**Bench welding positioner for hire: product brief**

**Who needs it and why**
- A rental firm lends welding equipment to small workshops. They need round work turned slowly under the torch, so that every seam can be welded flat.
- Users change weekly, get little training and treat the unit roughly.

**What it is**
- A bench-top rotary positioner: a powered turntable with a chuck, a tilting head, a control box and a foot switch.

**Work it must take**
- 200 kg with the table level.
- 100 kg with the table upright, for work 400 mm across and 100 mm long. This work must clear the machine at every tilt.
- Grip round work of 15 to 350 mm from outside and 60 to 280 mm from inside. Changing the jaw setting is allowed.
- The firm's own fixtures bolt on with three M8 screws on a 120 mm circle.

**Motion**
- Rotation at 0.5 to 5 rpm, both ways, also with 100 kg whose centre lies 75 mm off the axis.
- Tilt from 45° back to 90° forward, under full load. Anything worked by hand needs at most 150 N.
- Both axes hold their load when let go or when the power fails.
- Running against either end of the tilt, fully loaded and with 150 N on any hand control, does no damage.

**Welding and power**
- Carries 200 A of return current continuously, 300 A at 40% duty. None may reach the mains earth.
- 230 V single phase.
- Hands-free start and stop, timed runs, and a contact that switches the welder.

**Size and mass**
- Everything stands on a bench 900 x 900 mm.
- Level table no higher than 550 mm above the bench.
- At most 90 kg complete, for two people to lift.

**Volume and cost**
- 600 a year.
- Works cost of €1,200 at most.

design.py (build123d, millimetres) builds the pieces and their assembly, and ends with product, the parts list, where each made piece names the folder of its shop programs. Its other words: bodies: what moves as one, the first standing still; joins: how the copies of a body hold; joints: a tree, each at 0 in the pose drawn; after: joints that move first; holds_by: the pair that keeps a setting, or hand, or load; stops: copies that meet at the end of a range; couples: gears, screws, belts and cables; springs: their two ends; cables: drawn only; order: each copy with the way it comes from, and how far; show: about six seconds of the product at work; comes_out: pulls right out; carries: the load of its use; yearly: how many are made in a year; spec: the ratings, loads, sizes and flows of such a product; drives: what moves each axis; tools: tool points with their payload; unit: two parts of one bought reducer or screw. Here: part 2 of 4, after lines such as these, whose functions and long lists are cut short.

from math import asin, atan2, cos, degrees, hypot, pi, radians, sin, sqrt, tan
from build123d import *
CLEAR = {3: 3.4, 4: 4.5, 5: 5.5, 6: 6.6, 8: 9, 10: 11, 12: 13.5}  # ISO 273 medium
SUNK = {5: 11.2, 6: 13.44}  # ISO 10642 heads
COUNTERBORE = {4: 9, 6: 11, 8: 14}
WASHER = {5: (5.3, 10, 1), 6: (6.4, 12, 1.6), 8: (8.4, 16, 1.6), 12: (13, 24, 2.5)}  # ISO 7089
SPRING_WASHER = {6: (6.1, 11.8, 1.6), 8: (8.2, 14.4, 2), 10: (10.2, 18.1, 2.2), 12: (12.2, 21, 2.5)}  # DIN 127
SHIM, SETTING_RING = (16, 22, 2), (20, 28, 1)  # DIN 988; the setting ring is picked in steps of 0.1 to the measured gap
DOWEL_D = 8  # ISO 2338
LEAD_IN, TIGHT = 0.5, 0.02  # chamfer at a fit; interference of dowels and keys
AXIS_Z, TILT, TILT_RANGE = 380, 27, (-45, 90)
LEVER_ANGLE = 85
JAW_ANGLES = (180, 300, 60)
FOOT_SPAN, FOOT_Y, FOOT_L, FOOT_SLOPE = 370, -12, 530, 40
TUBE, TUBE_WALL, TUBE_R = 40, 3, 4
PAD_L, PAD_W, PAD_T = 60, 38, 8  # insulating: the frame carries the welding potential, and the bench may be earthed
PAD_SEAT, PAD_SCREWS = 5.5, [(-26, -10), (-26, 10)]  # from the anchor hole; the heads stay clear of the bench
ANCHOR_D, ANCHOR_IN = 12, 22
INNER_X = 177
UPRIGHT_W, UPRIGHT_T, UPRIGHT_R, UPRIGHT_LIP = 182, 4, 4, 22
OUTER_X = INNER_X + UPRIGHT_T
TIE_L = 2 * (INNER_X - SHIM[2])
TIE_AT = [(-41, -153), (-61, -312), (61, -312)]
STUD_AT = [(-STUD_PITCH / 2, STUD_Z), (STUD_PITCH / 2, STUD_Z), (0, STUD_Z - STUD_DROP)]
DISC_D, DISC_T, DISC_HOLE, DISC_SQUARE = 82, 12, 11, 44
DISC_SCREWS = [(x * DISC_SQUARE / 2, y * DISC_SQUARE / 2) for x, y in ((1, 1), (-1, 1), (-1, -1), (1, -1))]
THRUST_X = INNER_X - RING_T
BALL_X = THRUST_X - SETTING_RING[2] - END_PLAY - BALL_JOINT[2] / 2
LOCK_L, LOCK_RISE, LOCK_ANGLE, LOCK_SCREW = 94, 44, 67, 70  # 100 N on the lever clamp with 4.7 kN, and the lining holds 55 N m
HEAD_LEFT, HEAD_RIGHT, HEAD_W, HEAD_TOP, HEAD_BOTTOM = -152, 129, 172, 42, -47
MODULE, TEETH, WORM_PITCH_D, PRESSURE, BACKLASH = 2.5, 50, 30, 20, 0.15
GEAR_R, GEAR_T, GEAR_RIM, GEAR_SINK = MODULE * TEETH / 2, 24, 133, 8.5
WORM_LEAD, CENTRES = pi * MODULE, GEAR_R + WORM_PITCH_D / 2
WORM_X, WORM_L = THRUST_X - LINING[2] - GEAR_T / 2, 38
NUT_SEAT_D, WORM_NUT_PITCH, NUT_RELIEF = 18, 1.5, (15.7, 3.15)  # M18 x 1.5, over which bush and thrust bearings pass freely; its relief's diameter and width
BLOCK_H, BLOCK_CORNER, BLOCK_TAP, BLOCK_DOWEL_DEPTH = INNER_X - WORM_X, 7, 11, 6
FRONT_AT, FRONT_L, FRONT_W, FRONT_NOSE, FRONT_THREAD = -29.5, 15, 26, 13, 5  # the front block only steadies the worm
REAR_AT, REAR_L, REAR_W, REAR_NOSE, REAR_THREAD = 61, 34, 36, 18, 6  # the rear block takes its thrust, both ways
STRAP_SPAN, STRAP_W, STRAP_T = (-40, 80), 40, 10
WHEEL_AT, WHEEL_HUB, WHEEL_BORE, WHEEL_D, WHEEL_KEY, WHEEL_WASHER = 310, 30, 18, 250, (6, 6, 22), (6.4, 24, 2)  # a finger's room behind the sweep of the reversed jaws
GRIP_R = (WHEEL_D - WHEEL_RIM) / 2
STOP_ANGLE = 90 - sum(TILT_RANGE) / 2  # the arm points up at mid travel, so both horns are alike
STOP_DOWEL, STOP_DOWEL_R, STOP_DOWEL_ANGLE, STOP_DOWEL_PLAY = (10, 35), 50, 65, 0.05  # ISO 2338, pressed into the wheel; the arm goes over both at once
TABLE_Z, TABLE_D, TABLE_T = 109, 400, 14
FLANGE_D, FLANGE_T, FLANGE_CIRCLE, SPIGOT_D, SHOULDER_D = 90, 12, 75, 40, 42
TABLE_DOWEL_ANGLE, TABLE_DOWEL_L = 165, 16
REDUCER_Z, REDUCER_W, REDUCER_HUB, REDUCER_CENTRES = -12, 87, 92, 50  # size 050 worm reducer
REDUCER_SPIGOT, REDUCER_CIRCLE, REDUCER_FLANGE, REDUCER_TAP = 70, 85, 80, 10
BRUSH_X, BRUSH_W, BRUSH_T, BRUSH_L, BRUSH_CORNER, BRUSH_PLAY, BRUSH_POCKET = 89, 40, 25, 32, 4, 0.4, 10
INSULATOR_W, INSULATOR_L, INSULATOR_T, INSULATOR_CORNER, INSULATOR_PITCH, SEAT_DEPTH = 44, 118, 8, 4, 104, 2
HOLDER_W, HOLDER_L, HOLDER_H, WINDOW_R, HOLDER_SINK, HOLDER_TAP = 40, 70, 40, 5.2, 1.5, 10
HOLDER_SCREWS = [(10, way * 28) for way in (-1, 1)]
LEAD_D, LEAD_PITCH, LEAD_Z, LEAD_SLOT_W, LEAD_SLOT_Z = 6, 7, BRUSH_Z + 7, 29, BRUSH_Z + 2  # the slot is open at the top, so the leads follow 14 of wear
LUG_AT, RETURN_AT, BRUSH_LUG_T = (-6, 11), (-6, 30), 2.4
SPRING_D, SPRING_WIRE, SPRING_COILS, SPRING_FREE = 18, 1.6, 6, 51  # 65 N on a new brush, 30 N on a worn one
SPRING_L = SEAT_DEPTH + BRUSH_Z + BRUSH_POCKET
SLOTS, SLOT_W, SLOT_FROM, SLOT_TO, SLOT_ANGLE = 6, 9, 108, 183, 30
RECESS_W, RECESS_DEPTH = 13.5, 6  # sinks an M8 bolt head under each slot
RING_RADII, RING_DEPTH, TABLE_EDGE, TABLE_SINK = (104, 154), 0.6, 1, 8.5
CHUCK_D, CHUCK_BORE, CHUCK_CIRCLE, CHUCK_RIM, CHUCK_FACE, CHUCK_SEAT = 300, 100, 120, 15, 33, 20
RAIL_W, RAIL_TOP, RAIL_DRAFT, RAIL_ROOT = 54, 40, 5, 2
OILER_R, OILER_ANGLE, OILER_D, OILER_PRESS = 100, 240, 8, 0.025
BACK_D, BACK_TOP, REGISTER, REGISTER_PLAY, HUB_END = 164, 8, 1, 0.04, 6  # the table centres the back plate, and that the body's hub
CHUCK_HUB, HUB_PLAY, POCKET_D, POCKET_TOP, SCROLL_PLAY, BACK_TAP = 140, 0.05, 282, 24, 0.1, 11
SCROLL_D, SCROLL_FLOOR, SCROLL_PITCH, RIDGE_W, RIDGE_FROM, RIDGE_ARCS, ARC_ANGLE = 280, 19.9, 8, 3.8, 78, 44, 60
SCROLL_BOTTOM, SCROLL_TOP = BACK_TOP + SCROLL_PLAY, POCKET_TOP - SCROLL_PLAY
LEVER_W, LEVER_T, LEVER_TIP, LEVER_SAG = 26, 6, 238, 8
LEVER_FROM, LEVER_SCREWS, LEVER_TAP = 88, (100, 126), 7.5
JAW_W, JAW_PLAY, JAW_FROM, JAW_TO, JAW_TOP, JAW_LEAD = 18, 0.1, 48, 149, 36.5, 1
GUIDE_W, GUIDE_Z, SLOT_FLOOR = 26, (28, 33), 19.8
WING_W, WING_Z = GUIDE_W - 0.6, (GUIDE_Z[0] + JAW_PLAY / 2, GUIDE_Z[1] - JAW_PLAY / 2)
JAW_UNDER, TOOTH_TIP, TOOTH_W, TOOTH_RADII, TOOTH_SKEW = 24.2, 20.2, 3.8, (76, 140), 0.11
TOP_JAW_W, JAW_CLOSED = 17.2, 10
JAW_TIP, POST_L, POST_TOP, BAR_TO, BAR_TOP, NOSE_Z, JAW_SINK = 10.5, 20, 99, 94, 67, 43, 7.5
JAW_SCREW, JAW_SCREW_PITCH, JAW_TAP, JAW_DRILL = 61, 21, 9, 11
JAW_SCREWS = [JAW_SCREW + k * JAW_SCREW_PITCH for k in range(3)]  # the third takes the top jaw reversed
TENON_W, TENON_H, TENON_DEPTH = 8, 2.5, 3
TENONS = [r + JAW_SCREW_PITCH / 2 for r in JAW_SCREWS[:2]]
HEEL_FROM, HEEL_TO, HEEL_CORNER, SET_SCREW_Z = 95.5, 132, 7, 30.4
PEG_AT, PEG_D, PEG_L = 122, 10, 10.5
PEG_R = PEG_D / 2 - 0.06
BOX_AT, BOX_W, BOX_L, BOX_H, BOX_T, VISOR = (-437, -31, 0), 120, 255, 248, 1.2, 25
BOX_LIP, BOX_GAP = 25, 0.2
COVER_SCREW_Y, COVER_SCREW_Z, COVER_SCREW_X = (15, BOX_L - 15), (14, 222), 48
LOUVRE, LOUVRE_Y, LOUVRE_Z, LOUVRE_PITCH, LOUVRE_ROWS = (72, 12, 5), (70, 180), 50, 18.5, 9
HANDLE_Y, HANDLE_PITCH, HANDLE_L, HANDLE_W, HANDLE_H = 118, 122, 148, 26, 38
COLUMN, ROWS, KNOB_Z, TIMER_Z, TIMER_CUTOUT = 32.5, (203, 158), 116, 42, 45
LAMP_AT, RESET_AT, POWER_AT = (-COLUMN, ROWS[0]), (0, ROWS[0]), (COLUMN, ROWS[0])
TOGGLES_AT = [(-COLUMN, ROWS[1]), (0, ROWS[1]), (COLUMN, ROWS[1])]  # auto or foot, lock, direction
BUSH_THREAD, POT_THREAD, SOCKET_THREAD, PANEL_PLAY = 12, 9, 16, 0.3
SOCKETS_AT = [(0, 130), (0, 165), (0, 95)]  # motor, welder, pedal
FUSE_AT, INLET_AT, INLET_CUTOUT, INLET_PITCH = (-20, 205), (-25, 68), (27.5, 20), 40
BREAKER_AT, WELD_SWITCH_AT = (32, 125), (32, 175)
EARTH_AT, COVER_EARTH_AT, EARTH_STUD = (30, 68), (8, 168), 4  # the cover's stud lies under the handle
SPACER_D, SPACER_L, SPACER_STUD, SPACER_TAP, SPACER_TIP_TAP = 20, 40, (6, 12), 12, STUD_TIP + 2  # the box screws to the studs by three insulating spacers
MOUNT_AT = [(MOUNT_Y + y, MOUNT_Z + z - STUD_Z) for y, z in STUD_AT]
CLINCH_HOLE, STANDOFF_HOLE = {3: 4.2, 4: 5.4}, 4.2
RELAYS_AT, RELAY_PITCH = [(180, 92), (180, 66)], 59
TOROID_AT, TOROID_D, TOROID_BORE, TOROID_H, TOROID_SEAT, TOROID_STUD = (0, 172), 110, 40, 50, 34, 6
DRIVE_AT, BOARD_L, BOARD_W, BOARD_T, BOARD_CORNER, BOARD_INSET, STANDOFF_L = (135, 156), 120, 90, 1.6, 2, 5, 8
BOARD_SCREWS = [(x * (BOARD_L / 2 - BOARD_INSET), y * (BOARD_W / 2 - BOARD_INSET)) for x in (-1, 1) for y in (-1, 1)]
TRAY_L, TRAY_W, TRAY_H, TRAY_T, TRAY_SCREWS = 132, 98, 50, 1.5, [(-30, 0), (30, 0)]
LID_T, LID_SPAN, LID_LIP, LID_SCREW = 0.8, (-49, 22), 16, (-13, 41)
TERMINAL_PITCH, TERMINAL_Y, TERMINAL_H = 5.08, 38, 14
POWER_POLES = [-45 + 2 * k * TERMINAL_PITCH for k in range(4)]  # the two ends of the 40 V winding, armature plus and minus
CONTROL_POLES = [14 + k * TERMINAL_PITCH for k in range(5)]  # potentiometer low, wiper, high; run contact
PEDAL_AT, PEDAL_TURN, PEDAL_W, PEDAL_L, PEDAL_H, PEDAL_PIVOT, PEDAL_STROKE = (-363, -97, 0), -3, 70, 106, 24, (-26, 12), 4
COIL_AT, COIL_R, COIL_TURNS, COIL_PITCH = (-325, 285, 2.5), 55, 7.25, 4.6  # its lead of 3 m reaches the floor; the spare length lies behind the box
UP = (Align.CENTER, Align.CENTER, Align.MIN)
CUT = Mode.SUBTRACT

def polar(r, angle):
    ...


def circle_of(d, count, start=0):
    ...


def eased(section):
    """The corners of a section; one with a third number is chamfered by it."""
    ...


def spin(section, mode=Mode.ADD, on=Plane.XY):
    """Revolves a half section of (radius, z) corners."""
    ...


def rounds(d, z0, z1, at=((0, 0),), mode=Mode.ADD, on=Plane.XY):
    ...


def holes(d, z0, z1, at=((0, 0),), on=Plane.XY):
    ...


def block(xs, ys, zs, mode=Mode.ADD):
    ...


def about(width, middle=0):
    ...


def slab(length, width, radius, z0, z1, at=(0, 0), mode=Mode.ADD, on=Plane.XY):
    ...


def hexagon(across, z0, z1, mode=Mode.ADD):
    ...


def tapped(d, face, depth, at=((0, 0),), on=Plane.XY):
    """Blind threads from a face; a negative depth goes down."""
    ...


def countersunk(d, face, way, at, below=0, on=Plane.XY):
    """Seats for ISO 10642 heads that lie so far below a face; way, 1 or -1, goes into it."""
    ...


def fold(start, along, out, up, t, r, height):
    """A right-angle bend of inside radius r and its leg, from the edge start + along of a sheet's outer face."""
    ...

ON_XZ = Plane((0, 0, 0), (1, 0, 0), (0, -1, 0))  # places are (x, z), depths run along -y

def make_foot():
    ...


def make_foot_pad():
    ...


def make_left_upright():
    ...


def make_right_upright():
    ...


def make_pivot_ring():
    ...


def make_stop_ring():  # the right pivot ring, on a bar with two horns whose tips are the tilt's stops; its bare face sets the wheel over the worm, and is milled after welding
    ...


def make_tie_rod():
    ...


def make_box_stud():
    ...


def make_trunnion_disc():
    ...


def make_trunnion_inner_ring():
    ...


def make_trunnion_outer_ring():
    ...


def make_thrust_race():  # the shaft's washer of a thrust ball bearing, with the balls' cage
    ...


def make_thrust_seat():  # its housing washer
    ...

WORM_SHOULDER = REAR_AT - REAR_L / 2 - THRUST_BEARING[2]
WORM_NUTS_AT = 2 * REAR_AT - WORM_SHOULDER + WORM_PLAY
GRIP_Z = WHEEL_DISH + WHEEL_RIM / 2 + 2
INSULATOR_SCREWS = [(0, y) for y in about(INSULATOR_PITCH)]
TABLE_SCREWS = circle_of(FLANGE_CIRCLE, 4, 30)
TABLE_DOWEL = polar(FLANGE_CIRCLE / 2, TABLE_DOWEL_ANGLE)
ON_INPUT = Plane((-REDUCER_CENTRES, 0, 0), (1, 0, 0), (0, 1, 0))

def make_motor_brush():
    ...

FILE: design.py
def make_motor_rotor():
    with BuildPart() as rotor:
        spin([(0, 38), (6, 38), (6, 76.05), (20, 76.05, 3), (20, 86), (28, 86), (28, 136), (20, 136), (20, 146, 3), (14, 146), (14, 169.95), (6, 169.95), (6, 177), (0, 177)])
    return rotor.part


def make_key(width, height, length):
    with BuildPart() as key:
        with BuildSketch(Plane.YZ):
            SlotOverall(length, width, rotation=90)
        extrude(amount=height)
    return key.part


def make_brush_insulator():
    with BuildPart() as plate:
        slab(INSULATOR_W, INSULATOR_L, INSULATOR_CORNER, -INSULATOR_T, 0)
        holes(CLEAR[5], -INSULATOR_T, 0, INSULATOR_SCREWS + HOLDER_SCREWS)
        countersunk(5, -INSULATOR_T, 1, HOLDER_SCREWS, HOLDER_SINK)
        holes(SPRING_D + 1, -SEAT_DEPTH, 0)
    return plate.part


def make_brush_holder():
    with BuildPart() as holder:
        block(about(HOLDER_W), about(HOLDER_L), (0, HOLDER_H))
        slab(BRUSH_T + BRUSH_PLAY, BRUSH_W + BRUSH_PLAY, WINDOW_R, 0, HOLDER_H, mode=CUT)
        block((0, HOLDER_W / 2), about(LEAD_SLOT_W), (LEAD_SLOT_Z, HOLDER_H), CUT)
        tapped(5, 0, HOLDER_TAP, HOLDER_SCREWS)
        holes(6, *about(HOLDER_L), [LUG_AT], ON_XZ)
        holes(8, 0, -HOLDER_L / 2, [RETURN_AT], ON_XZ)  # the welder's return cable goes here
    return holder.part


def make_earth_brush():
    with BuildPart() as brush:
        with BuildSketch():
            Polygon(*eased([(x * BRUSH_T / 2, y * BRUSH_W / 2, BRUSH_CORNER) for x, y in ((1, 1), (-1, 1), (-1, -1), (1, -1))]), align=None)
        extrude(amount=BRUSH_L)
        holes(SPRING_D + 1, 0, BRUSH_POCKET)
    return brush.part


def make_brush_spring():
    with BuildPart() as spring:
        rounds(SPRING_D, 0, SPRING_L)
        holes(SPRING_D - 2 * SPRING_WIRE, 0, SPRING_L)
    return spring.part


def make_brush_lug():
    with BuildPart() as lug:
        slab(15, 24, 5, 0, BRUSH_LUG_T, (0, 4))
        slab(16, 8, 3.5, -28, -12, (0, 4), on=ON_XZ)
        holes(CLEAR[6], 0, BRUSH_LUG_T)
    return lug.part


# ---------------------------------------------------------------- table and chuck

CHUCK_BOLTS, BACK_SCREWS = circle_of(CHUCK_CIRCLE, 3), circle_of(CHUCK_CIRCLE, 3, 30)
TABLE_DOWEL_HOLE, TABLE_DOWEL_DEPTH = DOWEL_D + 0.1, TABLE_DOWEL_L / 2 + 1
SLOT_ANGLES = [SLOT_ANGLE + 360 * k / SLOTS for k in range(SLOTS)]


def make_table():
    with BuildPart() as table:
        spin([(SPIGOT_D / 2, -TABLE_T, LEAD_IN), (TABLE_D / 2, -TABLE_T, TABLE_EDGE), (TABLE_D / 2, 0, TABLE_EDGE), (BACK_D / 2, 0), (BACK_D / 2, -REGISTER), (SPIGOT_D / 2, -REGISTER, LEAD_IN)])
        for radius in RING_RADII:  # centring rings
            spin([(radius - RING_DEPTH, 0), (radius, -RING_DEPTH), (radius + RING_DEPTH, 0)], CUT)
        with BuildSketch(), PolarLocations((SLOT_FROM + SLOT_TO) / 2, SLOTS, SLOT_ANGLE):
            SlotOverall(SLOT_TO - SLOT_FROM, SLOT_W)  # for M8 clamp bolts
        extrude(amount=-TABLE_T, mode=CUT)
        with BuildSketch(Plane.XY.offset(-TABLE_T)), PolarLocations((SLOT_FROM + SLOT_TO) / 2, SLOTS, SLOT_ANGLE):
            SlotCenterToCenter(SLOT_TO - SLOT_FROM - SLOT_W, RECESS_W)
        extrude(amount=RECESS_DEPTH, mode=CUT)
        holes(TABLE_DOWEL_HOLE, -TABLE_T, TABLE_DOWEL_DEPTH - TABLE_T, [TABLE_DOWEL])
        holes(CLEAR[8], -TABLE_T, 0, TABLE_SCREWS)
        holes(COUNTERBORE[8], -REGISTER - TABLE_SINK, 0, TABLE_SCREWS)
        holes(8, -TABLE_T, 0, CHUCK_BOLTS)
    return table.part


def chuck_rails(top, reach):
    """The three raised guides as cast, with draft and a fillet at the root."""
    foot = RAIL_W / 2 + (RAIL_TOP - CHUCK_FACE) * tan(radians(RAIL_DRAFT))
    crown = RAIL_W / 2 - (top - RAIL_TOP) * tan(radians(RAIL_DRAFT))
    for angle in JAW_ANGLES:
        with BuildSketch(Plane((0, 0, 0), (*polar(1, angle + 90), 0), (*polar(1, angle), 0))) as rail:
            side = [(foot + 2 * RAIL_ROOT, CHUCK_FACE - 1), (foot + 2 * RAIL_ROOT, CHUCK_FACE), (foot, CHUCK_FACE), (crown, top)]
            Polygon(*side, *[(-y, z) for y, z in side[::-1]], align=None)
            fillet([v for v in rail.vertices() if abs(abs(v.X) - foot) < 0.01], RAIL_ROOT)
        extrude(rail.sketch, reach)


CHUCK_SECTION = [(CHUCK_BORE / 2, HUB_END), ((CHUCK_HUB - HUB_PLAY) / 2, HUB_END, LEAD_IN), ((CHUCK_HUB - HUB_PLAY) / 2, POCKET_TOP), (POCKET_D / 2, POCKET_TOP),
                 (POCKET_D / 2, CHUCK_RIM), (CHUCK_D / 2, CHUCK_RIM, LEAD_IN), (CHUCK_D / 2, CHUCK_FACE), (CHUCK_BORE / 2, CHUCK_FACE)]


def make_chuck_body():
    with BuildPart() as body:
        spin(CHUCK_SECTION)
        chuck_rails(RAIL_TOP, CHUCK_D / 2)
        rounds(CHUCK_D, 0, RAIL_TOP, mode=Mode.INTERSECT)
        holes(CHUCK_BORE, 0, RAIL_TOP)
        with Locations(*[Rot(0, 0, angle) for angle in JAW_ANGLES]):
            block((0, CHUCK_D / 2), about(JAW_W), (SLOT_FLOOR, RAIL_TOP), CUT)
            block((0, CHUCK_D / 2), about(GUIDE_W), GUIDE_Z, CUT)
        holes(CLEAR[8], HUB_END, CHUCK_FACE, CHUCK_BOLTS)
        holes(COUNTERBORE[8], CHUCK_SEAT, CHUCK_FACE, CHUCK_BOLTS)
        holes(OILER_D, POCKET_TOP, CHUCK_FACE, [polar(OILER_R, OILER_ANGLE)])
        tapped(6, HUB_END, BACK_TAP, BACK_SCREWS)
    return body.part


BACK_SECTION = [(CHUCK_BORE / 2, -REGISTER), ((BACK_D - REGISTER_PLAY) / 2, -REGISTER, 0.3), ((BACK_D - REGISTER_PLAY) / 2, BACK_TOP / 2), (BACK_D / 2 - 0.5, BACK_TOP / 2),
                (BACK_D / 2 - 0.5, BACK_TOP, LEAD_IN), (CHUCK_HUB / 2, BACK_TOP), (CHUCK_HUB / 2, HUB_END), (CHUCK_BORE / 2, HUB_END)]


def make_back_plate():
    with BuildPart() as plate:
        spin(BACK_SECTION)
        holes(CLEAR[8], -REGISTER, BACK_TOP, CHUCK_BOLTS)
        holes(CLEAR[6], -REGISTER, BACK_TOP, BACK_SCREWS)
        countersunk(6, -REGISTER, 1, BACK_SCREWS, LEAD_IN)
    return plate.part


def spiral(angle, aside=0):
    return polar(RIDGE_FROM + aside + SCROLL_PITCH * angle / 360, angle)


def scroll_ridge():
    """The spiral as a band with round ends, in arcs of a sixth of a turn."""
    last = RIDGE_ARCS * ARC_ANGLE
    with BuildSketch() as ridge:
        with BuildLine():
            for aside in about(RIDGE_W):
                for k in range(RIDGE_ARCS):
                    ThreePointArc(*[spiral((k + part) * ARC_ANGLE, aside) for part in (0, 0.5, 1)])
            for angle, way in ((0, -1), (last, 1)):
                nose = Vector(spiral(angle)) + Vector(polar(RIDGE_W / 2, angle + way * 90))
                ThreePointArc(spiral(angle, -RIDGE_W / 2), nose, spiral(angle, RIDGE_W / 2))
        make_face()
    return ridge.sketch


LEVER_HOLES = [(way * r, 0) for way in (1, -1) for r in LEVER_SCREWS]


def scroll_section(stock=0):
    """The ring under the spiral, with so much left on its back and in its bore."""
    bore, back = CHUCK_HUB / 2 - stock, SCROLL_BOTTOM - stock
    return [(bore, back, LEAD_IN + 2 * stock), (SCROLL_D / 2, back, LEAD_IN + stock), (SCROLL_D / 2, SCROLL_FLOOR), (bore, SCROLL_FLOOR)]


def make_scroll():
    with BuildPart() as scroll:
        spin(scroll_section())
        extrude(scroll_ridge().moved(Pos(0, 0, SCROLL_FLOOR)), SCROLL_TOP - SCROLL_FLOOR, (0, 0, 1))
        tapped(6, SCROLL_BOTTOM, LEVER_TAP, LEVER_HOLES)
    return scroll.part


def make_chuck_lever():
    with BuildPart() as lever:
        with BuildSketch():
            with BuildLine():
                end = ThreePointArc((LEVER_TIP - LEVER_SAG, -LEVER_W / 2), (LEVER_TIP, 0), (LEVER_TIP - LEVER_SAG, LEVER_W / 2))
                Polyline(end @ 1, (LEVER_FROM, LEVER_W / 2), (LEVER_FROM, -LEVER_W / 2), end @ 0)
            make_face()
        extrude(amount=LEVER_T, dir=(0, 0, 1))
        holes(CLEAR[6], 0, LEVER_T, LEVER_HOLES[:2])
        countersunk(6, 0, 1, LEVER_HOLES[:2])
    return lever.part


def tooth_middles(number):
    first = RIDGE_FROM + SCROLL_PITCH * ((JAW_ANGLES[number - 1] - LEVER_ANGLE) / 360 + 0.5)
    return [first + k * SCROLL_PITCH for k in range(-5, 10) if JAW_FROM + TOOTH_W < first + k * SCROLL_PITCH < JAW_TO - TOOTH_W]


def jaw_teeth(number):
    """The teeth of one base jaw; convex for the spiral's innermost turn, concave for its outermost."""
    half = (JAW_W - JAW_PLAY) / 2
    with BuildSketch() as teeth:
        for middle in tooth_middles(number):
            with BuildLine():
                flanks = []
                for r, radius in zip((middle + TOOTH_W / 2, middle - TOOTH_W / 2), TOOTH_RADII):
                    sag = radius - sqrt(radius ** 2 - half ** 2)
                    flanks.append(ThreePointArc((r - sag - TOOTH_SKEW, -half), (r, 0), (r - sag + TOOTH_SKEW, half)))
                Line(flanks[0] @ 0, flanks[1] @ 0)
                Line(flanks[0] @ 1, flanks[1] @ 1)
            make_face()
    return teeth.sketch


def jaw_outline(width, stock=0):
    """With a lead-in at the end that enters the guide, and so much left on each side."""
    half = width / 2 + stock
    return eased([(JAW_FROM, -half, JAW_LEAD + stock), (JAW_TO, -half), (JAW_TO, half), (JAW_FROM, half, JAW_LEAD + stock)])


def base_jaw(number):
    with BuildPart() as jaw:
        for width, (z0, z1) in ((JAW_W - JAW_PLAY, (JAW_UNDER, JAW_TOP)), (WING_W, WING_Z)):
            with BuildSketch(Plane.XY.offset(z0)):
                Polygon(*jaw_outline(width), align=None)
            extrude(amount=z1 - z0)
        extrude(jaw_teeth(number).moved(Pos(0, 0, TOOTH_TIP)), JAW_UNDER - TOOTH_TIP, (0, 0, 1))
        for r in TENONS:
            block(about(TENON_W, r), about(JAW_W), (JAW_TOP - TENON_DEPTH, JAW_TOP), CUT)
        tapped(6, JAW_TOP, -JAW_TAP, [(r, 0) for r in JAW_SCREWS])
        holes(PEG_D, JAW_TOP - JAW_DRILL, JAW_TOP, [(PEG_AT, 0)])
        holes(8, PEG_AT, JAW_TO, [(0, SET_SCREW_Z)], Plane.YZ)  # M8 for the heel's set screw
    return jaw.part


def make_base_jaw_one():
    return base_jaw(1)


def make_base_jaw_two():
    return base_jaw(2)


def make_base_jaw_three():
    return base_jaw(3)


JAW_EDGE, JAW_ROOT = 0.5, 1
TENON_X = about(TENON_W - 0.06, TENONS[0])
TOP_JAW_OUTLINE = [(JAW_TIP, NOSE_Z), (JAW_FROM, NOSE_Z), (JAW_FROM, JAW_TOP), (TENON_X[0], JAW_TOP), (TENON_X[0], JAW_TOP - TENON_H), (TENON_X[1], JAW_TOP - TENON_H), (TENON_X[1], JAW_TOP),
                   (BAR_TO, JAW_TOP), (BAR_TO, BAR_TOP), (JAW_TIP + POST_L, BAR_TOP), (JAW_TIP + POST_L, POST_TOP), (JAW_TIP, POST_TOP)]


def make_top_jaw():
    with BuildPart() as jaw:
        with BuildSketch(Plane.XZ):
            Polygon(*TOP_JAW_OUTLINE, align=None)
        extrude(amount=TOP_JAW_W / 2, both=True)
        fillet([e for e in jaw.edges().filter_by(Axis.Y) if (e.center() - Vector(JAW_TIP + POST_L, 0, BAR_TOP)).length < 0.01], JAW_ROOT)
        holes(CLEAR[6], JAW_TOP, BAR_TOP, [(r, 0) for r in JAW_SCREWS[:2]])
        holes(COUNTERBORE[6], BAR_TOP - JAW_SINK, BAR_TOP, [(r, 0) for r in JAW_SCREWS[:2]])
    return jaw.part


def heel_outline():
    with BuildSketch() as outline:
        with Locations(((HEEL_FROM + HEEL_TO) / 2, 0)):
            Rectangle(HEEL_TO - HEEL_FROM, JAW_W - 2 * JAW_PLAY)
        fillet(outline.vertices().group_by(Axis.X)[-1], HEEL_CORNER)
    return outline.sketch


def make_jaw_heel():
    with BuildPart() as heel:
        extrude(heel_outline().moved(Pos(0, 0, JAW_TOP)), BAR_TOP - JAW_TOP)
        chamfer(heel.edges().group_by(Axis.Z)[-1], JAW_EDGE)
        spin([(0, JAW_TOP), (0, JAW_TOP - PEG_L), (PEG_R, JAW_TOP - PEG_L, LEAD_IN), (PEG_R, JAW_TOP)], on=Plane((PEG_AT, 0, 0)))
    return heel.part


def make_oiler():
    with BuildPart() as oiler:
        spin([(0, -7), ((OILER_D + OILER_PRESS) / 2, -7, LEAD_IN), ((OILER_D + OILER_PRESS) / 2, 0), (5, 0), (5, 1, 0.4), (2, 1), (1.5, 0.2), (0, 0.8)])
    return oiler.part


# ---------------------------------------------------------------- control box and pedal

BOX_BEND = 2 * BOX_T  # outside radius
BOX_RIGHT, BOX_LEFT, BOX_TOP = BOX_W / 2, BOX_T - BOX_W / 2, BOX_H - BOX_T
PANEL_Z = (BOX_T + BOX_GAP, BOX_TOP - BOX_GAP)
SIDE_SCREWS = [(y, z) for y in COVER_SCREW_Y for z in COVER_SCREW_Z]
TOP_SCREWS = [(COVER_SCREW_X, y) for y in COVER_SCREW_Y]
HANDLE_SCREWS = [(0, y) for y in about(HANDLE_PITCH, HANDLE_Y)]
INLET_SCREWS = [(x, INLET_AT[1]) for x in about(INLET_PITCH, INLET_AT[0])]
RELAY_SCREWS = [(y, z) for middle, z in RELAYS_AT for y in about(RELAY_PITCH, middle)]
DRIVE_SCREWS = [(DRIVE_AT[0] - x, DRIVE_AT[1] + y) for x, y in TRAY_SCREWS]
FRONT_HOLES = [(BUSH_THREAD + PANEL_PLAY, [LAMP_AT, RESET_AT, *TOGGLES_AT]), (SOCKET_THREAD + PANEL_PLAY, [POWER_AT]), (POT_THREAD + PANEL_PLAY, [(0, KNOB_Z)])]
REAR_HOLES = [(SOCKET_THREAD + PANEL_PLAY, SOCKETS_AT), (BUSH_THREAD + PANEL_PLAY, [FUSE_AT, BREAKER_AT, WELD_SWITCH_AT]), (CLEAR[3], INLET_SCREWS), (EARTH_STUD, [EARTH_AT])]
WALL_HOLES = [(SPACER_STUD[0], MOUNT_AT), (CLEAR[4], RELAY_SCREWS + DRIVE_SCREWS)]
LOUVRES = [(y, LOUVRE_Z + k * LOUVRE_PITCH) for y in LOUVRE_Y for k in range(LOUVRE_ROWS)]


def make_box_chassis():
    t, bend = BOX_T, BOX_BEND
    length, height = BOX_L - 2 * bend, BOX_TOP - 2 * bend
    with BuildPart() as chassis:
        block((BOX_RIGHT - t, BOX_RIGHT), (bend, BOX_L - bend), (bend, BOX_TOP - bend))
        fold((BOX_RIGHT, bend, BOX_TOP - bend), (0, length, 0), (0, 0, 1), (-1, 0, 0), t, t, BOX_LIP)
        fold((BOX_RIGHT, bend, bend), (0, length, 0), (0, 0, -1), (-1, 0, 0), t, t, bend)
        block((BOX_LEFT + BOX_GAP, BOX_RIGHT - bend), (0, BOX_L), (0, t))
        for y, way in ((0, 1), (BOX_L, -1)):  # front and rear panel, each with a lip for the cover
            fold((BOX_RIGHT, y + way * bend, bend), (0, 0, height), (0, -way, 0), (-1, 0, 0), t, t, bend)
            block((BOX_LEFT + bend, BOX_RIGHT - bend), (y, y + way * t), PANEL_Z)
            fold((BOX_LEFT + bend, y, PANEL_Z[0]), (0, 0, PANEL_Z[1] - PANEL_Z[0]), (-1, 0, 0), (0, way, 0), t, t, BOX_LIP)
        for d, at in FRONT_HOLES:
            holes(d, 0, -t, at, ON_XZ)
        block(about(TIMER_CUTOUT), (0, t), about(TIMER_CUTOUT, TIMER_Z), CUT)  # DIN 43700, 48 x 48
        for d, at in REAR_HOLES:
            holes(d, -BOX_L, t - BOX_L, at, ON_XZ)
        block(about(INLET_CUTOUT[0], INLET_AT[0]), (BOX_L - t, BOX_L), about(INLET_CUTOUT[1], INLET_AT[1]), CUT)  # IEC 60320 C14
        for d, at in WALL_HOLES:
            holes(d, BOX_RIGHT - t, BOX_RIGHT, at, Plane.YZ)
        holes(TOROID_STUD, 0, t, [TOROID_AT])
        holes(CLINCH_HOLE[4], BOX_LEFT, BOX_LEFT + t, SIDE_SCREWS, Plane.YZ)
        holes(CLINCH_HOLE[4], BOX_TOP - t, BOX_TOP, TOP_SCREWS)
    return chassis.part


def louvre_hood():
    """A hood on z = 0, open to -y."""
    length, width, height = LOUVRE
    with BuildPart() as hood:
        with BuildSketch(Plane.YZ):
            Polygon((-width / 2, 0), (width / 2, 0), (-width / 2, height), align=None)
        extrude(amount=length / 2, both=True)
        with BuildSketch(Plane.XZ):
            Polygon((-length / 2, 0), (length / 2, 0), (length / 2 - height, height), (height - length / 2, height), align=None)
        extrude(amount=width, both=True, mode=Mode.INTERSECT)
    return hood.part


def make_box_cover():
    hood, t = louvre_hood(), BOX_T
    side = Plane((-BOX_RIGHT, 0, 0), (0, -1, 0), (-1, 0, 0))
    with BuildPart() as cover:
        with BuildSketch(Plane.YZ.offset(-BOX_RIGHT)):
            Polygon((0, 0), (BOX_L, 0), (BOX_L, BOX_H - BOX_BEND), (-VISOR, BOX_H - BOX_BEND), align=None)
        extrude(amount=t)
        fold((-BOX_RIGHT, -VISOR, BOX_H - BOX_BEND), (0, BOX_L + VISOR, 0), (0, 0, 1), (1, 0, 0), t, t, BOX_W)
        for sunk, mode in ((0, Mode.ADD), (t, CUT)):
            with Locations(*[side.location * Pos(-y, z, -sunk) for y, z in LOUVRES]):
                add(hood, mode=mode)
        holes(CLEAR[4], -BOX_RIGHT, BOX_LEFT, SIDE_SCREWS, Plane.YZ)
        holes(CLEAR[4], BOX_TOP, BOX_H, TOP_SCREWS)
        holes(CLEAR[6], BOX_TOP, BOX_H, HANDLE_SCREWS)
        holes(EARTH_STUD, BOX_TOP, BOX_H, [COVER_EARTH_AT])
    return cover.part


SPACER_SECTION = [(0, 0), (SPACER_D / 2, 0, LEAD_IN), (SPACER_D / 2, SPACER_L, LEAD_IN), (0, SPACER_L)]


def make_box_spacer():
    with BuildPart() as spacer:
        spin(SPACER_SECTION)
        tapped(SPACER_STUD[0], 0, SPACER_TAP)
        tapped(8, SPACER_L, -SPACER_TIP_TAP)
    return spacer.part


HANDLE_SEAT = 9


def make_carry_handle():
    end = HANDLE_L / 2
    with BuildPart() as handle:
        with BuildSketch(Plane.YZ) as side:
            Polygon((-end, 0), (-end + 28, 0), (-end + 28, HANDLE_H - 10), (end - 28, HANDLE_H - 10), (end - 28, 0), (end, 0), (end, 16), (end - 17, HANDLE_H), (17 - end, HANDLE_H), (-end, 16), align=None)
            fillet([v for v in side.vertices() if v.Y > 1], 5)
        extrude(amount=HANDLE_W / 2, both=True)
        chamfer([e for e in handle.edges() if abs(abs(e.center().X) - HANDLE_W / 2) < 0.01 and e.center().Z > 0.01], 1.5)
        for way in (-1, 1):
            slab(18, 19, 2, HANDLE_SEAT, HANDLE_H, (0, way * HANDLE_PITCH / 2), CUT)
        holes(CLEAR[6], 0, HANDLE_SEAT, [(0, y) for y in about(HANDLE_PITCH)])
    return handle.part


# Panel parts stand on the panel's outer face, z outward; their terminals are (x, y) and end at a depth
TOGGLE_POLES, TOGGLE_DEPTH = [(x, y) for x in (-6, 6) for y in (11, 0, -11)], 28
PAIR_POLES, LAMP_DEPTH = [(-3.5, 0), (3.5, 0)], 26
POT_POLES, POT_DEPTH = [(x, 14) for x in (7, 0, -7)], 14  # anticlockwise end, wiper, clockwise end

TIMER_POLES, TIMER_DEPTH = circle_of(34, 8, 292.5), 98
SOCKET_PINS, SOCKET_DEPTH = (3, 2, 4), 16  # motor, welder, pedal: no plug fits another's socket
FUSE_POLES, FUSE_DEPTH = [(0, 3), (0, -3)], 36
BREAKER_POLES, BREAKER_DEPTH = [(0, 8), (0, -8)], 40
INLET_POLES, INLET_DEPTH = [(-7, -3), (7, -3), (0, 4)], 25  # live, neutral, earth
RELAY_POLES, RELAY_POLE_Z = [(x, y) for x in (-21, 21) for y in (-9, -3, 3, 9)], 24  # break 1, make 1, make 2, break 2; coil, common 1, common 2, coil
NUT_T, LUG_T = 3.2, 0.8


def make_toggle_switch():
    with BuildPart() as toggle:
        slab(21, 32, 2, -22, -BOX_T)
        rounds(4, -TOGGLE_DEPTH, -22, TOGGLE_POLES)
        spin([(0, -BOX_T), (BUSH_THREAD / 2, -BOX_T), (BUSH_THREAD / 2, 9, LEAD_IN), (3.5, 9), (3.5, 7), (0, 7)])
        spin([(0, 7), (2.2, 7), (2.8, 20), (2, 22), (0, 22.6)])
    return toggle.part


def make_panel_nut(d):
    with BuildPart() as nut:
        spin([(0, 0), (d / 2 + 3.5, 0), (d / 2 + 3.5, 0.8, 0.3), (0, 0.8)])
        hexagon(d + 3, 0.8, NUT_T)
        holes(d, 0, NUT_T)
    return nut.part


def bezel(d, height):
    spin([(0, -20), (5, -20), (5, -10), (BUSH_THREAD / 2, -10), (BUSH_THREAD / 2, 0), (d / 2, 0), (d / 2 - 1, height, LEAD_IN), (0, height)])
    rounds(2.5, -LAMP_DEPTH, -20, PAIR_POLES)


def make_pilot_lamp():
    with BuildPart() as lamp:
        bezel(16, 4)
    return lamp.part


def make_pilot_lens():
    with BuildPart() as lens:
        spin([(0, 4), (6, 4), (5.5, 9, 1), (0, 9)])
    return lens.part


def make_reset_button():
    with BuildPart() as button:
        bezel(19, 6)
    return button.part


def make_reset_cap():
    with BuildPart() as cap:
        spin([(0, 6), (6.5, 6), (6.5, 11, 0.8), (0, 11)])
    return cap.part


def make_power_button():  # power switch and emergency stop in one
    with BuildPart() as button:
        spin([(0, -10), (7, -10), (7, -5), (SOCKET_THREAD / 2, -5), (SOCKET_THREAD / 2, 0), (18, 0), (18, 1.5, LEAD_IN), (6, 1.5), (6, 10), (0, 10)])
    return button.part


def make_power_cap():
    with BuildPart() as cap:
        spin([(0, 10), (15, 10), (15, 14), (11, 20, 1), (0, 20)])
    return cap.part


def make_power_contacts():  # clipped on behind the panel
    with BuildPart() as contacts:
        slab(21, 32, 2, -22, -5)
        holes(14, -10, -5)
        rounds(4, -TOGGLE_DEPTH, -22, TOGGLE_POLES[:2] + TOGGLE_POLES[3:5])
    return contacts.part


def make_potentiometer():
    with BuildPart() as pot:
        rounds(24, -12, -BOX_T)
        block(about(19), (0, 17), (-7, -4))
        rounds(2.5, -POT_DEPTH, -7, POT_POLES)
        rounds(POT_THREAD, -BOX_T, 6)
        holes(6.1, -8, 6)
    return pot.part


def make_pot_shaft():
    with BuildPart() as shaft:
        rounds(6, -7.95, 16)
    return shaft.part


KNOB_TOP, POINTER_ANGLE = 18, 202.5


def make_speed_knob():
    with BuildPart() as knob:
        spin([(0, 1), (14.5, 1), (14.5, 3), (12, 6), (11, KNOB_TOP, 0.8), (0, KNOB_TOP)])
        holes(9, 7, KNOB_TOP, circle_of(29.5, 8))
        with Locations(Rot(0, 0, POINTER_ANGLE)):  # the pointer's line
            block((8, 14.5), about(0.8), (KNOB_TOP - 0.5, KNOB_TOP), CUT)
        holes(17, 1, 6.5)
        holes(6, 1, 16)
    return knob.part


def make_knob_cap():
    with BuildPart() as cap:
        spin([(0, KNOB_TOP), (8, KNOB_TOP), (8, KNOB_TOP + 0.8, 0.4), (0, KNOB_TOP + 0.8)])
    return cap.part


TIMER_BODY, TIMER_FACE, TIMER_DISPLAY = TIMER_CUTOUT - 0.4, 7, (33, 13, 14)


def make_timer():
    with BuildPart() as timer:
        slab(48, 48, 1.5, 0, TIMER_FACE)
        slab(TIMER_BODY, TIMER_BODY, 1, -75, 0)
        slab(42, 42, 4, -92, -75)  # eight-pin socket
        rounds(5, -TIMER_DEPTH, -92, TIMER_POLES)
        block(about(TIMER_DISPLAY[0]), about(*TIMER_DISPLAY[1:]), (TIMER_FACE - 1, TIMER_FACE), CUT)
        block(about(37), about(18, -8), (TIMER_FACE - 1.5, TIMER_FACE), CUT)
        for x in range(-13, 14, 13):
            for column in ([x] if x == 0 else [x, x / 2]):  # five thumbwheels with their push keys
                block(about(3, column), about(7, -8), (TIMER_FACE - 1.5, TIMER_FACE + 1))
                block(about(4, column), about(1.5, -14.5), (TIMER_FACE - 1.5, TIMER_FACE + 0.5))
    return timer.part


def make_timer_display():
    with BuildPart() as display:
        block(about(TIMER_DISPLAY[0]), about(*TIMER_DISPLAY[1:]), (TIMER_FACE - 1, TIMER_FACE))
    return display.part


def make_timer_cover():
    with BuildPart() as cover:
        slab(55, 55, 3, 0, 12)
        fillet(cover.edges().group_by(Axis.Z)[-1], 2)
        slab(48, 48, 1.5, 0, 10.5, mode=CUT)
        for x in (-16, 16):  # hinge knuckles
            rounds(4, x - 4, x + 4, [(28, 4)], on=Plane.YZ)
    return cover.part


def make_timer_clip():
    with BuildPart() as clip:
        slab(54, 54, 2, -BOX_T - 8, -BOX_T)
        slab(TIMER_BODY, TIMER_BODY, 1, -BOX_T - 8, -BOX_T, mode=CUT)
    return clip.part


def socket_poles(pins):
    return circle_of(7, pins, 90)


def make_round_socket(pins):
    with BuildPart() as socket:
        spin([(0, -11), (6, -11), (6, -8), (SOCKET_THREAD / 2, -8), (SOCKET_THREAD / 2, 0), (9.5, 0), (9.5, 2), (SOCKET_THREAD / 2, 2), (SOCKET_THREAD / 2, 9), (6.3, 9), (6.3, 1), (0, 1)])
        rounds(2.5, -SOCKET_DEPTH, -11, socket_poles(pins))
        block(about(1.6), (5, 7), (1, 9))  # key
    return socket.part


PLUG_L = 40


def make_round_plug():
    with BuildPart() as plug:
        spin([(0, 1), (4.9, 1), (4.9, 9), (SOCKET_THREAD / 2, 9), (SOCKET_THREAD / 2, 3), (9.5, 3), (9.5, 14, 1), (7.5, 14), (7.5, 32, 1), (5.5, 32), (5.5, PLUG_L), (0, PLUG_L)])
    return plug.part


def make_fuse_holder():
    with BuildPart() as holder:
        spin([(0, -30), (5.3, -30), (5.3, -10), (BUSH_THREAD / 2, -10), (BUSH_THREAD / 2, 0), (7.5, 0), (7.5, 3), (6, 3), (6, 11, 1), (0, 11)])
        rounds(2.5, -FUSE_DEPTH, -30, FUSE_POLES)
    return holder.part


def make_motor_breaker():
    with BuildPart() as breaker:
        slab(15, 29, 2, -32, -BOX_T)
        rounds(4, -BREAKER_DEPTH, -32, BREAKER_POLES)
        spin([(0, -BOX_T), (BUSH_THREAD / 2, -BOX_T), (BUSH_THREAD / 2, 9, LEAD_IN), (3.5, 9), (3.5, 14, LEAD_IN), (0, 14)])
    return breaker.part


def make_mains_inlet():
    with BuildPart() as inlet:
        slab(50, 22, 6, 0, 3)
        slab(INLET_CUTOUT[0] - 0.5, INLET_CUTOUT[1] - 0.5, 2, -18, 0)
        slab(24, 16, 3, -14, 3, mode=CUT)
        for x, y in INLET_POLES:
            block(about(2, x), about(4, y), (-INLET_DEPTH, -1))
        holes(CLEAR[3], 0, 3, [(x, 0) for x in about(INLET_PITCH)])
    return inlet.part


RELAY_EAR = 5


def make_relay_socket():
    with BuildPart() as socket:
        slab(72, 24, 2, 0, RELAY_EAR)
        block(about(48), about(24), (RELAY_EAR, 20))
        block(about(30), about(24), (20, 28))
        rounds(4.5, 20, RELAY_POLE_Z, RELAY_POLES)
        holes(CLEAR[4], 0, RELAY_EAR, [(x, 0) for x in about(RELAY_PITCH)])
    return socket.part


def make_relay():
    with BuildPart() as relay:
        slab(28, 21.5, 1, 28, 63)
    return relay.part


def make_transformer():
    with BuildPart() as toroid:
        with BuildSketch(Plane.XZ), Locations(((TOROID_D + TOROID_BORE) / 4, TOROID_H / 2)):
            RectangleRounded((TOROID_D - TOROID_BORE) / 2, TOROID_H, 8)
        revolve(axis=Axis.Z)
        rounds(TOROID_BORE + 16, 0, TOROID_SEAT)  # potted centre
        holes(CLEAR[TOROID_STUD], 0, TOROID_SEAT)
    return toroid.part


def make_earth_lug():
    with BuildPart() as lug:
        rounds(9, 0, LUG_T)
        block(about(4), (0, 10), (0, LUG_T))
        rounds(4.4, -16, -9, [(0, 2.2)], on=ON_XZ)
        holes(4.3, 0, LUG_T)
    return lug.part


def make_drive_tray():
    flat = TRAY_L / 2 - 2 * TRAY_T
    with BuildPart() as tray:
        block((-flat, flat), about(TRAY_W), (0, TRAY_T))
        for way in (-1, 1):
            fold((way * flat, -TRAY_W / 2, 0), (0, TRAY_W, 0), (way, 0, 0), (0, 0, 1), TRAY_T, TRAY_T, TRAY_H)
        holes(STANDOFF_HOLE, 0, TRAY_T, BOARD_SCREWS)
        holes(CLINCH_HOLE[4], 0, TRAY_T, TRAY_SCREWS)
        holes(CLINCH_HOLE[3], *about(TRAY_L), [LID_SCREW], Plane.YZ)
    return tray.part


LID_TOP, LID_HALF = TRAY_H + 2 * LID_T, TRAY_L / 2 + LID_T


def make_drive_lid():
    flat = LID_HALF - 2 * LID_T
    with BuildPart() as lid:
        block((-flat, flat), LID_SPAN, (LID_TOP - LID_T, LID_TOP))
        for way in (-1, 1):
            fold((way * flat, LID_SPAN[0], LID_TOP), (0, LID_SPAN[1] - LID_SPAN[0], 0), (way, 0, 0), (0, 0, -1), LID_T, LID_T, LID_LIP)
        holes(CLEAR[3], -LID_HALF, LID_HALF, [LID_SCREW], Plane.YZ)
    return lid.part


def make_drive_board():
    with BuildPart() as board:
        slab(BOARD_L, BOARD_W, BOARD_CORNER, 0, BOARD_T)
        holes(3.2, 0, BOARD_T, BOARD_SCREWS)
    return board.part


def terminal_block(poles):
    with BuildSketch(Plane.YZ.offset(poles[0] - TERMINAL_PITCH / 2)) as side:
        Polygon((-4.5, 0), (5, 0), (5, 9), (3, TERMINAL_H), (-3, TERMINAL_H), (-4.5, 9), align=None)
    extrude(side.sketch, poles[-1] - poles[0] + TERMINAL_PITCH)
    holes(3.6, TERMINAL_H - 3, TERMINAL_H, [(x, 0) for x in poles])
    holes(3, -5, -1, [(x, 4.5) for x in poles], ON_XZ)


def make_power_terminal():
    with BuildPart() as terminal:
        terminal_block(POWER_POLES)
    return terminal.part


def make_control_terminal():
    with BuildPart() as terminal:
        terminal_block(CONTROL_POLES)
    return terminal.part


TREADLE_T, PEDAL_CABLE, TREAD, TREAD_Y = 2, (15, 9), (PEDAL_W - 5, 69, 1.2), -68.5
PEDAL_WALL = PEDAL_L - 6  # the base's front wall, on which the treadle stops
PEDAL_STOP = PEDAL_PIVOT[1] + (PEDAL_H - TREADLE_T - PEDAL_PIVOT[1]) / cos(radians(PEDAL_STROKE)) - (PEDAL_WALL + PEDAL_PIVOT[0]) * tan(radians(PEDAL_STROKE))


def make_pedal_base():
    inner = PEDAL_W - 2 * TREADLE_T - 0.4
    with BuildPart() as base:
        block(about(inner), (-PEDAL_WALL, -4), (3, PEDAL_STOP))
        block(about(inner - 4), (2 - PEDAL_WALL, -6), (5, PEDAL_STOP), CUT)
        rounds(12, 0, 3, [(x, y) for x in about(inner - 13) for y in (6.5 - PEDAL_WALL, -10.5)])
        block(about(20), (-70, -6), (5, 13))  # microswitch
        rounds(8, -4, 5, [PEDAL_CABLE], on=ON_XZ)  # cable sleeve
        holes(4, *about(PEDAL_W), [PEDAL_PIVOT], Plane.YZ)
    return base.part


def make_pedal_treadle():
    with BuildPart() as treadle:
        slab(PEDAL_W, PEDAL_L, 2.5, 8, PEDAL_H, (0, -PEDAL_L / 2))
        fillet(treadle.edges().group_by(Axis.Z)[-1], 1.5)
        block(about(PEDAL_W - 2 * TREADLE_T), (TREADLE_T - PEDAL_L, -TREADLE_T), (8, PEDAL_H - TREADLE_T), CUT)
        block(about(PEDAL_W - 2 * TREADLE_T), (-TREADLE_T, 0), (8, 15), CUT)
        slab(*TREAD[:2], 1, PEDAL_H, PEDAL_H + TREAD[2], (0, TREAD_Y))
        with Locations((0, TREAD_Y, PEDAL_H + TREAD[2])), GridLocations(0, 3.6, 1, 19):  # the tread's ribs
            Box(TREAD[0] - 2, 1.8, 0.4, align=UP)
        holes(4.1, *about(PEDAL_W), [PEDAL_PIVOT], Plane.YZ)
    return treadle.part


def make_pedal_pin():
    half = PEDAL_W / 2 + 0.1
    with BuildPart() as pin:
        spin([(0, -half - 2.5), (4, -half - 2.5, 1.2), (4, -half), (2, -half), (2, half), (4, half), (4, half + 2.5, 1.2), (0, half + 2.5)])
    return pin.part


# ---------------------------------------------------------------- standard parts

SOCKET_HEADS = {5: (8.5, 4), 6: (10, 5), 8: (13, 6), 10: (16, 8), 12: (18, 10)}  # ISO 4762: head, key
PAN_HEADS = {3: (5.6, 2.4), 4: (8, 3.1)}  # ISO 7045
NUTS = {3: (5.5, 2.4), 4: (7, 3.2), 6: (10, 5.2)}  # ISO 4032
LOCKNUT_H, THIN_NUT = 7, (27, 9)  # ISO 7040 M6; ISO 4035 M18 x 1.5
CLINCH_NUTS = {3: (6.3, 1.5), 4: (7.9, 2)}
SERRATED = (4.3, 8, 0.8)  # DIN 6798 A, pressed flat


def make_cap_screw(d, length):
    head, key = SOCKET_HEADS[d]
    with BuildPart() as screw:
        spin([(0, -length), (d / 2, -length, 0.6), (d / 2, 0), (head / 2, 0), (head / 2, d, d / 10), (0, d)])
        hexagon(key, 0.45 * d, d, CUT)
    return screw.part


def make_countersunk_screw(d, length):
    with BuildPart() as screw:
        spin([(0, -length), (d / 2, -length, 0.6), (d / 2, (d - SUNK[d]) / 2), (SUNK[d] / 2, 0), (0, 0)])
        hexagon(d - 2, -0.44 * d, 0, CUT)
    return screw.part


def make_pan_screw(d, length):
    head, height = PAN_HEADS[d]
    with BuildPart() as screw:
        spin([(0, -length), (d / 2, -length, 0.4), (d / 2, 0), (head / 2, 0), (head / 2, 0.45 * height), (0.44 * head, 0.75 * height), (0.3 * head, height), (0, height)])
        for size in ((d, d / 4), (d / 4, d)):
            block(about(size[0]), about(size[1]), (0.4 * height, height), CUT)
    return screw.part


def make_set_screw(d, length):
    with BuildPart() as screw:
        spin([(0, -length), (d / 2, -length, 0.6), (d / 2, 0), (0, 0)])
        hexagon(d / 2, -d, 0, CUT)
    return screw.part


def make_nut(d):
    with BuildPart() as nut:
        hexagon(NUTS[d][0], 0, NUTS[d][1])
        holes(d, 0, NUTS[d][1])
    return nut.part


def make_locknut():
    with BuildPart() as nut:
        hexagon(NUTS[6][0], 0, NUTS[6][1])
        spin([(0, NUTS[6][1]), (4.7, NUTS[6][1]), (4, LOCKNUT_H), (0, LOCKNUT_H)])
        holes(6, 0, LOCKNUT_H)
    return nut.part


def make_thin_nut():
    with BuildPart() as nut:
        hexagon(THIN_NUT[0], 0, THIN_NUT[1])
        holes(NUT_SEAT_D, 0, THIN_NUT[1])
    return nut.part


def make_washer(bore, d, t):
    with BuildPart() as washer:
        rounds(d, 0, t)
        holes(bore, 0, t)
    return washer.part


def make_dowel(d, length):
    with BuildPart() as dowel:
        spin([(0, 0), (d / 2, 0, d / 10), (d / 2, length, d / 10), (0, length)])
    return dowel.part


def make_clinch_nut(d):
    shank, (body, height) = CLINCH_HOLE[d], CLINCH_NUTS[d]
    with BuildPart() as nut:
        spin([(d / 2, -0.9), (shank / 2, -0.9), (shank / 2, 0), (body / 2, 0), (body / 2, height), (d / 2, height)])
    return nut.part


def make_clinch_stud(d, length):
    with BuildPart() as stud:
        spin([(0, 0), (d / 2, 0), (d / 2, length, d / 10), (0, length)])
    return stud.part


def make_standoff():
    return make_washer(3, STANDOFF_HOLE, STANDOFF_L)


# ---------------------------------------------------------------- places

def at(point, z, x=None):
    return Plane(point, z_dir=z).location if x is None else Plane(point, x, z).location


def on(frame, places, z=0):
    return [frame * Pos(x, y, z) for x, y in places]


def spot(frame, x=0, y=0, z=0):
    return [round(v, 3) for v in (frame * Pos(x, y, z)).position]


def way(frame, x=0, y=0, z=1):
    return [round(v, 5) for v in (frame * Pos(x, y, z)).position - frame.position]


FLIP = Rot(180, 0, 0)
AXIS = Pos(0, 0, AXIS_Z)
PADS = [Pos(x, FOOT_Y + end * (FOOT_L / 2 - ANCHOR_IN), 0) * Rot(0, 0, 90 * end) for x in about(FOOT_SPAN) for end in (-1, 1)]
LEFT, RIGHT = AXIS * at((0, 0, 0), (-1, 0, 0), (0, -1, 0)), AXIS * at((0, 0, 0), (1, 0, 0), (0, 1, 0))  # z outward along the tilt axis
SIDES = (LEFT, RIGHT)
TIES = [(LEFT, [(-y, z) for y, z in TIE_AT]), (RIGHT, TIE_AT)]
HEAD = AXIS * Rot(TILT, 0, 0)
HEAD_SIDE = HEAD * at((0, 0, 0), (1, 0, 0), (0, 1, 0))
HEAD_OTHER_SIDE = HEAD * at((0, 0, 0), (-1, 0, 0), (0, -1, 0))
GEAR = HEAD_SIDE * Pos(0, 0, WORM_X)
STOP = GEAR * Pos(0, 0, GEAR_T / 2) * Rot(0, 0, STOP_ANGLE)
WORM_LINE = AXIS * at((WORM_X, 0, -CENTRES), (0, 1, 0), (0, 0, 1))
WORM = WORM_LINE * Rot(0, 0, -TILT * TEETH)
GRIP = WORM * Pos(GRIP_R, 0, WHEEL_AT + GRIP_Z)
RACES = [WORM * Pos(0, 0, WORM_SHOULDER), WORM * Pos(0, 0, WORM_NUTS_AT) * FLIP]
FRONT_BEARER, REAR_BEARER = [WORM_LINE * Pos(0, 0, along) * Rot(0, 0, 180) for along in (FRONT_AT, REAR_AT)]
STRAP = RIGHT * Pos(0, 0, OUTER_X + STRAP_T)
LOCK = RIGHT * Pos(0, 0, OUTER_X + DISC_T) * Rot(0, 0, LOCK_ANGLE)
REDUCER = HEAD * Pos(0, 0, REDUCER_Z)
INPUT = REDUCER * ON_INPUT.location
MOTOR = INPUT * Pos(0, 0, REDUCER_FLANGE)
HOLDER = HEAD * Pos(BRUSH_X, 0, HEAD_TOP + INSULATOR_T)
LUGS = [HOLDER * at((LUG_AT[0], hand * HOLDER_L / 2, LUG_AT[1]), (0, hand, 0), (0, 0, hand)) for hand in (-1, 1)]
RETURN = HOLDER * at((RETURN_AT[0], HOLDER_L / 2, RETURN_AT[1]), (0, 1, 0))
TABLE = HEAD * Pos(0, 0, TABLE_Z)
SCROLL = TABLE * Rot(0, 0, LEVER_ANGLE)
JAWS = [TABLE * Rot(0, 0, angle) for angle in JAW_ANGLES]
BOX = Pos(*BOX_AT)
FRONT, REAR = BOX * ON_XZ.location, BOX * at((0, BOX_L, 0), (0, 1, 0), (1, 0, 0))
WALL = BOX * at((BOX_RIGHT - BOX_T, 0, 0), (-1, 0, 0), (0, -1, 0))
LAMP, RESET, POWER, POT, TIMER, *TOGGLES = on(FRONT, [LAMP_AT, RESET_AT, POWER_AT, (0, KNOB_Z), (0, TIMER_Z), *TOGGLES_AT])
FUSE, BREAKER, WELD_SWITCH, INLET, EARTH, *SOCKETS = [REAR * Pos(x, -z) * Rot(0, 0, 180) for x, z in [FUSE_AT, BREAKER_AT, WELD_SWITCH_AT, INLET_AT, EARTH_AT, *SOCKETS_AT]]
MOUNTS = on(BOX * Plane.YZ.location, MOUNT_AT, BOX_RIGHT)
DRIVE, *RELAYS = on(WALL, [(-y, z) for y, z in [DRIVE_AT, *RELAYS_AT]])
BOARD = DRIVE * Pos(0, 0, STANDOFF_L)
BEHIND = Pos(0, 0, -BOX_T) * FLIP
COVER_EARTH = BOX * Pos(*COVER_EARTH_AT, BOX_H)
EARTH_SEAT, COVER_EARTH_SEAT = [stud * BEHIND * Pos(0, 0, SERRATED[2]) for stud in (EARTH, COVER_EARTH)]
EARTH_UPPER = EARTH_SEAT * Pos(0, 0, LUG_T + NUTS[4][1])  # the inlet's earth has the first nut to itself
EARTH_LUGS = [EARTH_SEAT * Rot(0, 0, 270), EARTH_UPPER * Rot(0, 0, 210), COVER_EARTH_SEAT * Rot(0, 0, 90)]
EARTH_NUTS = [EARTH_SEAT * Pos(0, 0, LUG_T), EARTH_UPPER * Pos(0, 0, LUG_T), COVER_EARTH_SEAT * Pos(0, 0, LUG_T)]
TOROID = BOX * Pos(*TOROID_AT, BOX_T)
PEDAL = Pos(*PEDAL_AT) * Rot(0, 0, PEDAL_TURN)
COIL = [Pos(*COIL_AT) * Pos(0, 0, COIL_PITCH * angle / 360) * Rot(0, 0, angle) for angle in range(0, round(360 * COIL_TURNS) + 1, 90)]
SIDE_WALL = BOX * at((-BOX_RIGHT, 0, 0), (-1, 0, 0), (0, -1, 0))
COVER_SCREWS = on(SIDE_WALL, [(-y, z) for y, z in SIDE_SCREWS]) + on(BOX, TOP_SCREWS, BOX_H)

if __name__ == "__main__":
    foot, pad, tie_rod, stud, disc = make_foot(), make_foot_pad(), make_tie_rod(), make_box_stud(), make_trunnion_disc()
    worm_nut, race, race_seat, lug, spacer = make_thin_nut(), make_thrust_race(), make_thrust_seat(), make_brush_lug(), make_box_spacer()
    inner_ring, outer_ring, spacer_stud = make_trunnion_inner_ring(), make_trunnion_outer_ring(), make_clinch_stud(*SPACER_STUD)
    lever, top_jaw, heel, motor_brush = make_chuck_lever(), make_top_jaw(), make_jaw_heel(), make_motor_brush()
    toggle, plug, relay_socket, relay, earth_lug = make_toggle_switch(), make_round_plug(), make_relay_socket(), make_relay(), make_earth_lug()
    washer = {d: make_washer(*size) for d, size in WASHER.items()}
    spring_washer = {d: make_washer(*size) for d, size in SPRING_WASHER.items()}
    shim, earth_washer = make_washer(*SHIM), make_washer(*SERRATED)
    clinch_nut, lid_nut, standoff, earth_stud = make_clinch_nut(4), make_clinch_nut(3), make_standoff(), make_clinch_stud(EARTH_STUD, 12)
    panel_nut, socket_nut, nut_m3, nut_m4, nut_m6 = make_panel_nut(BUSH_THREAD), make_panel_nut(SOCKET_THREAD), make_nut(3), make_nut(4), make_locknut()
    cap = {size: make_cap_screw(*size) for size in [(12, 30), (10, 25), (8, 16), (8, 30), (8, 35), (8, 40), (6, 12), (6, 16), (6, 20), (6, 25), (6, 30), (6, 80), (5, 14), (5, 25)]}
    sunk = {size: make_countersunk_screw(*size) for size in [(6, 20), (6, 16), (6, 12), (5, 14)]}
    pan = {size: make_pan_screw(*size) for size in [(4, 6), (4, 12), (3, 5), (3, 8)]}
    block_dowel, stop_dowel, set_screw = make_dowel(DOWEL_D, BLOCK_DOWEL_DEPTH + UPRIGHT_T), make_dowel(*STOP_DOWEL), make_set_screw(8, 16)
    assembly = Compound(children=[
        *[Pos(x, FOOT_Y, PAD_T + TUBE / 2) * Rot(0, 0, 90) * foot for x in about(FOOT_SPAN)],  # Foot
        *[place * pad for place in PADS],  # Foot pad
        *[place * FLIP * pan[4, 6] for corner in PADS for place in on(corner, PAD_SCREWS, PAD_SEAT)],  # Pad screw
        LEFT * Pos(0, 0, INNER_X) * make_left_upright(),  # Left upright-1
        RIGHT * Pos(0, 0, INNER_X) * make_right_upright(),  # Right upright-1
        LEFT * Pos(0, 0, THRUST_X) * make_pivot_ring(),  # Pivot ring-1
        RIGHT * Pos(0, 0, THRUST_X) * make_stop_ring(),  # Stop ring-1
        *[place * tie_rod for place in on(RIGHT, TIE_AT, -TIE_L / 2)],  # Tie rod
        *[place * shim for side, places in TIES for place in on(side, places, TIE_L / 2)],  # Tie shim
        *[place * washer[12] for side, places in TIES for place in on(side, places, OUTER_X)],  # Tie washer
        *[place * spring_washer[12] for side, places in TIES for place in on(side, places, OUTER_X + WASHER[12][2])],  # Tie spring washer
        *[place * cap[12, 30] for side, places in TIES for place in on(side, places, OUTER_X + WASHER[12][2] + SPRING_WASHER[12][2])],  # Tie screw
        *[place * stud for place in on(LEFT, STUD_AT, OUTER_X)],  # Box stud
        *[place * FLIP * cap[8, 16] for place in on(LEFT, STUD_AT, INNER_X)],  # Stud screw
        *[side * Pos(0, 0, OUTER_X + DISC_T) * FLIP * disc for side in SIDES],  # Trunnion disc
        LEFT * Pos(0, 0, THRUST_X) * FLIP * make_washer(*SETTING_RING),  # Setting ring-1
        *[side * Pos(0, 0, BALL_X) * inner_ring for side in SIDES],  # Trunnion inner ring
        *[place * washer[8] for side in SIDES for place in on(side, DISC_SCREWS, OUTER_X + DISC_T)],  # Disc washer
        *[place * spring_washer[8] for side in SIDES for place in on(side, DISC_SCREWS, OUTER_X + DISC_T + WASHER[8][2])],  # Disc spring washer
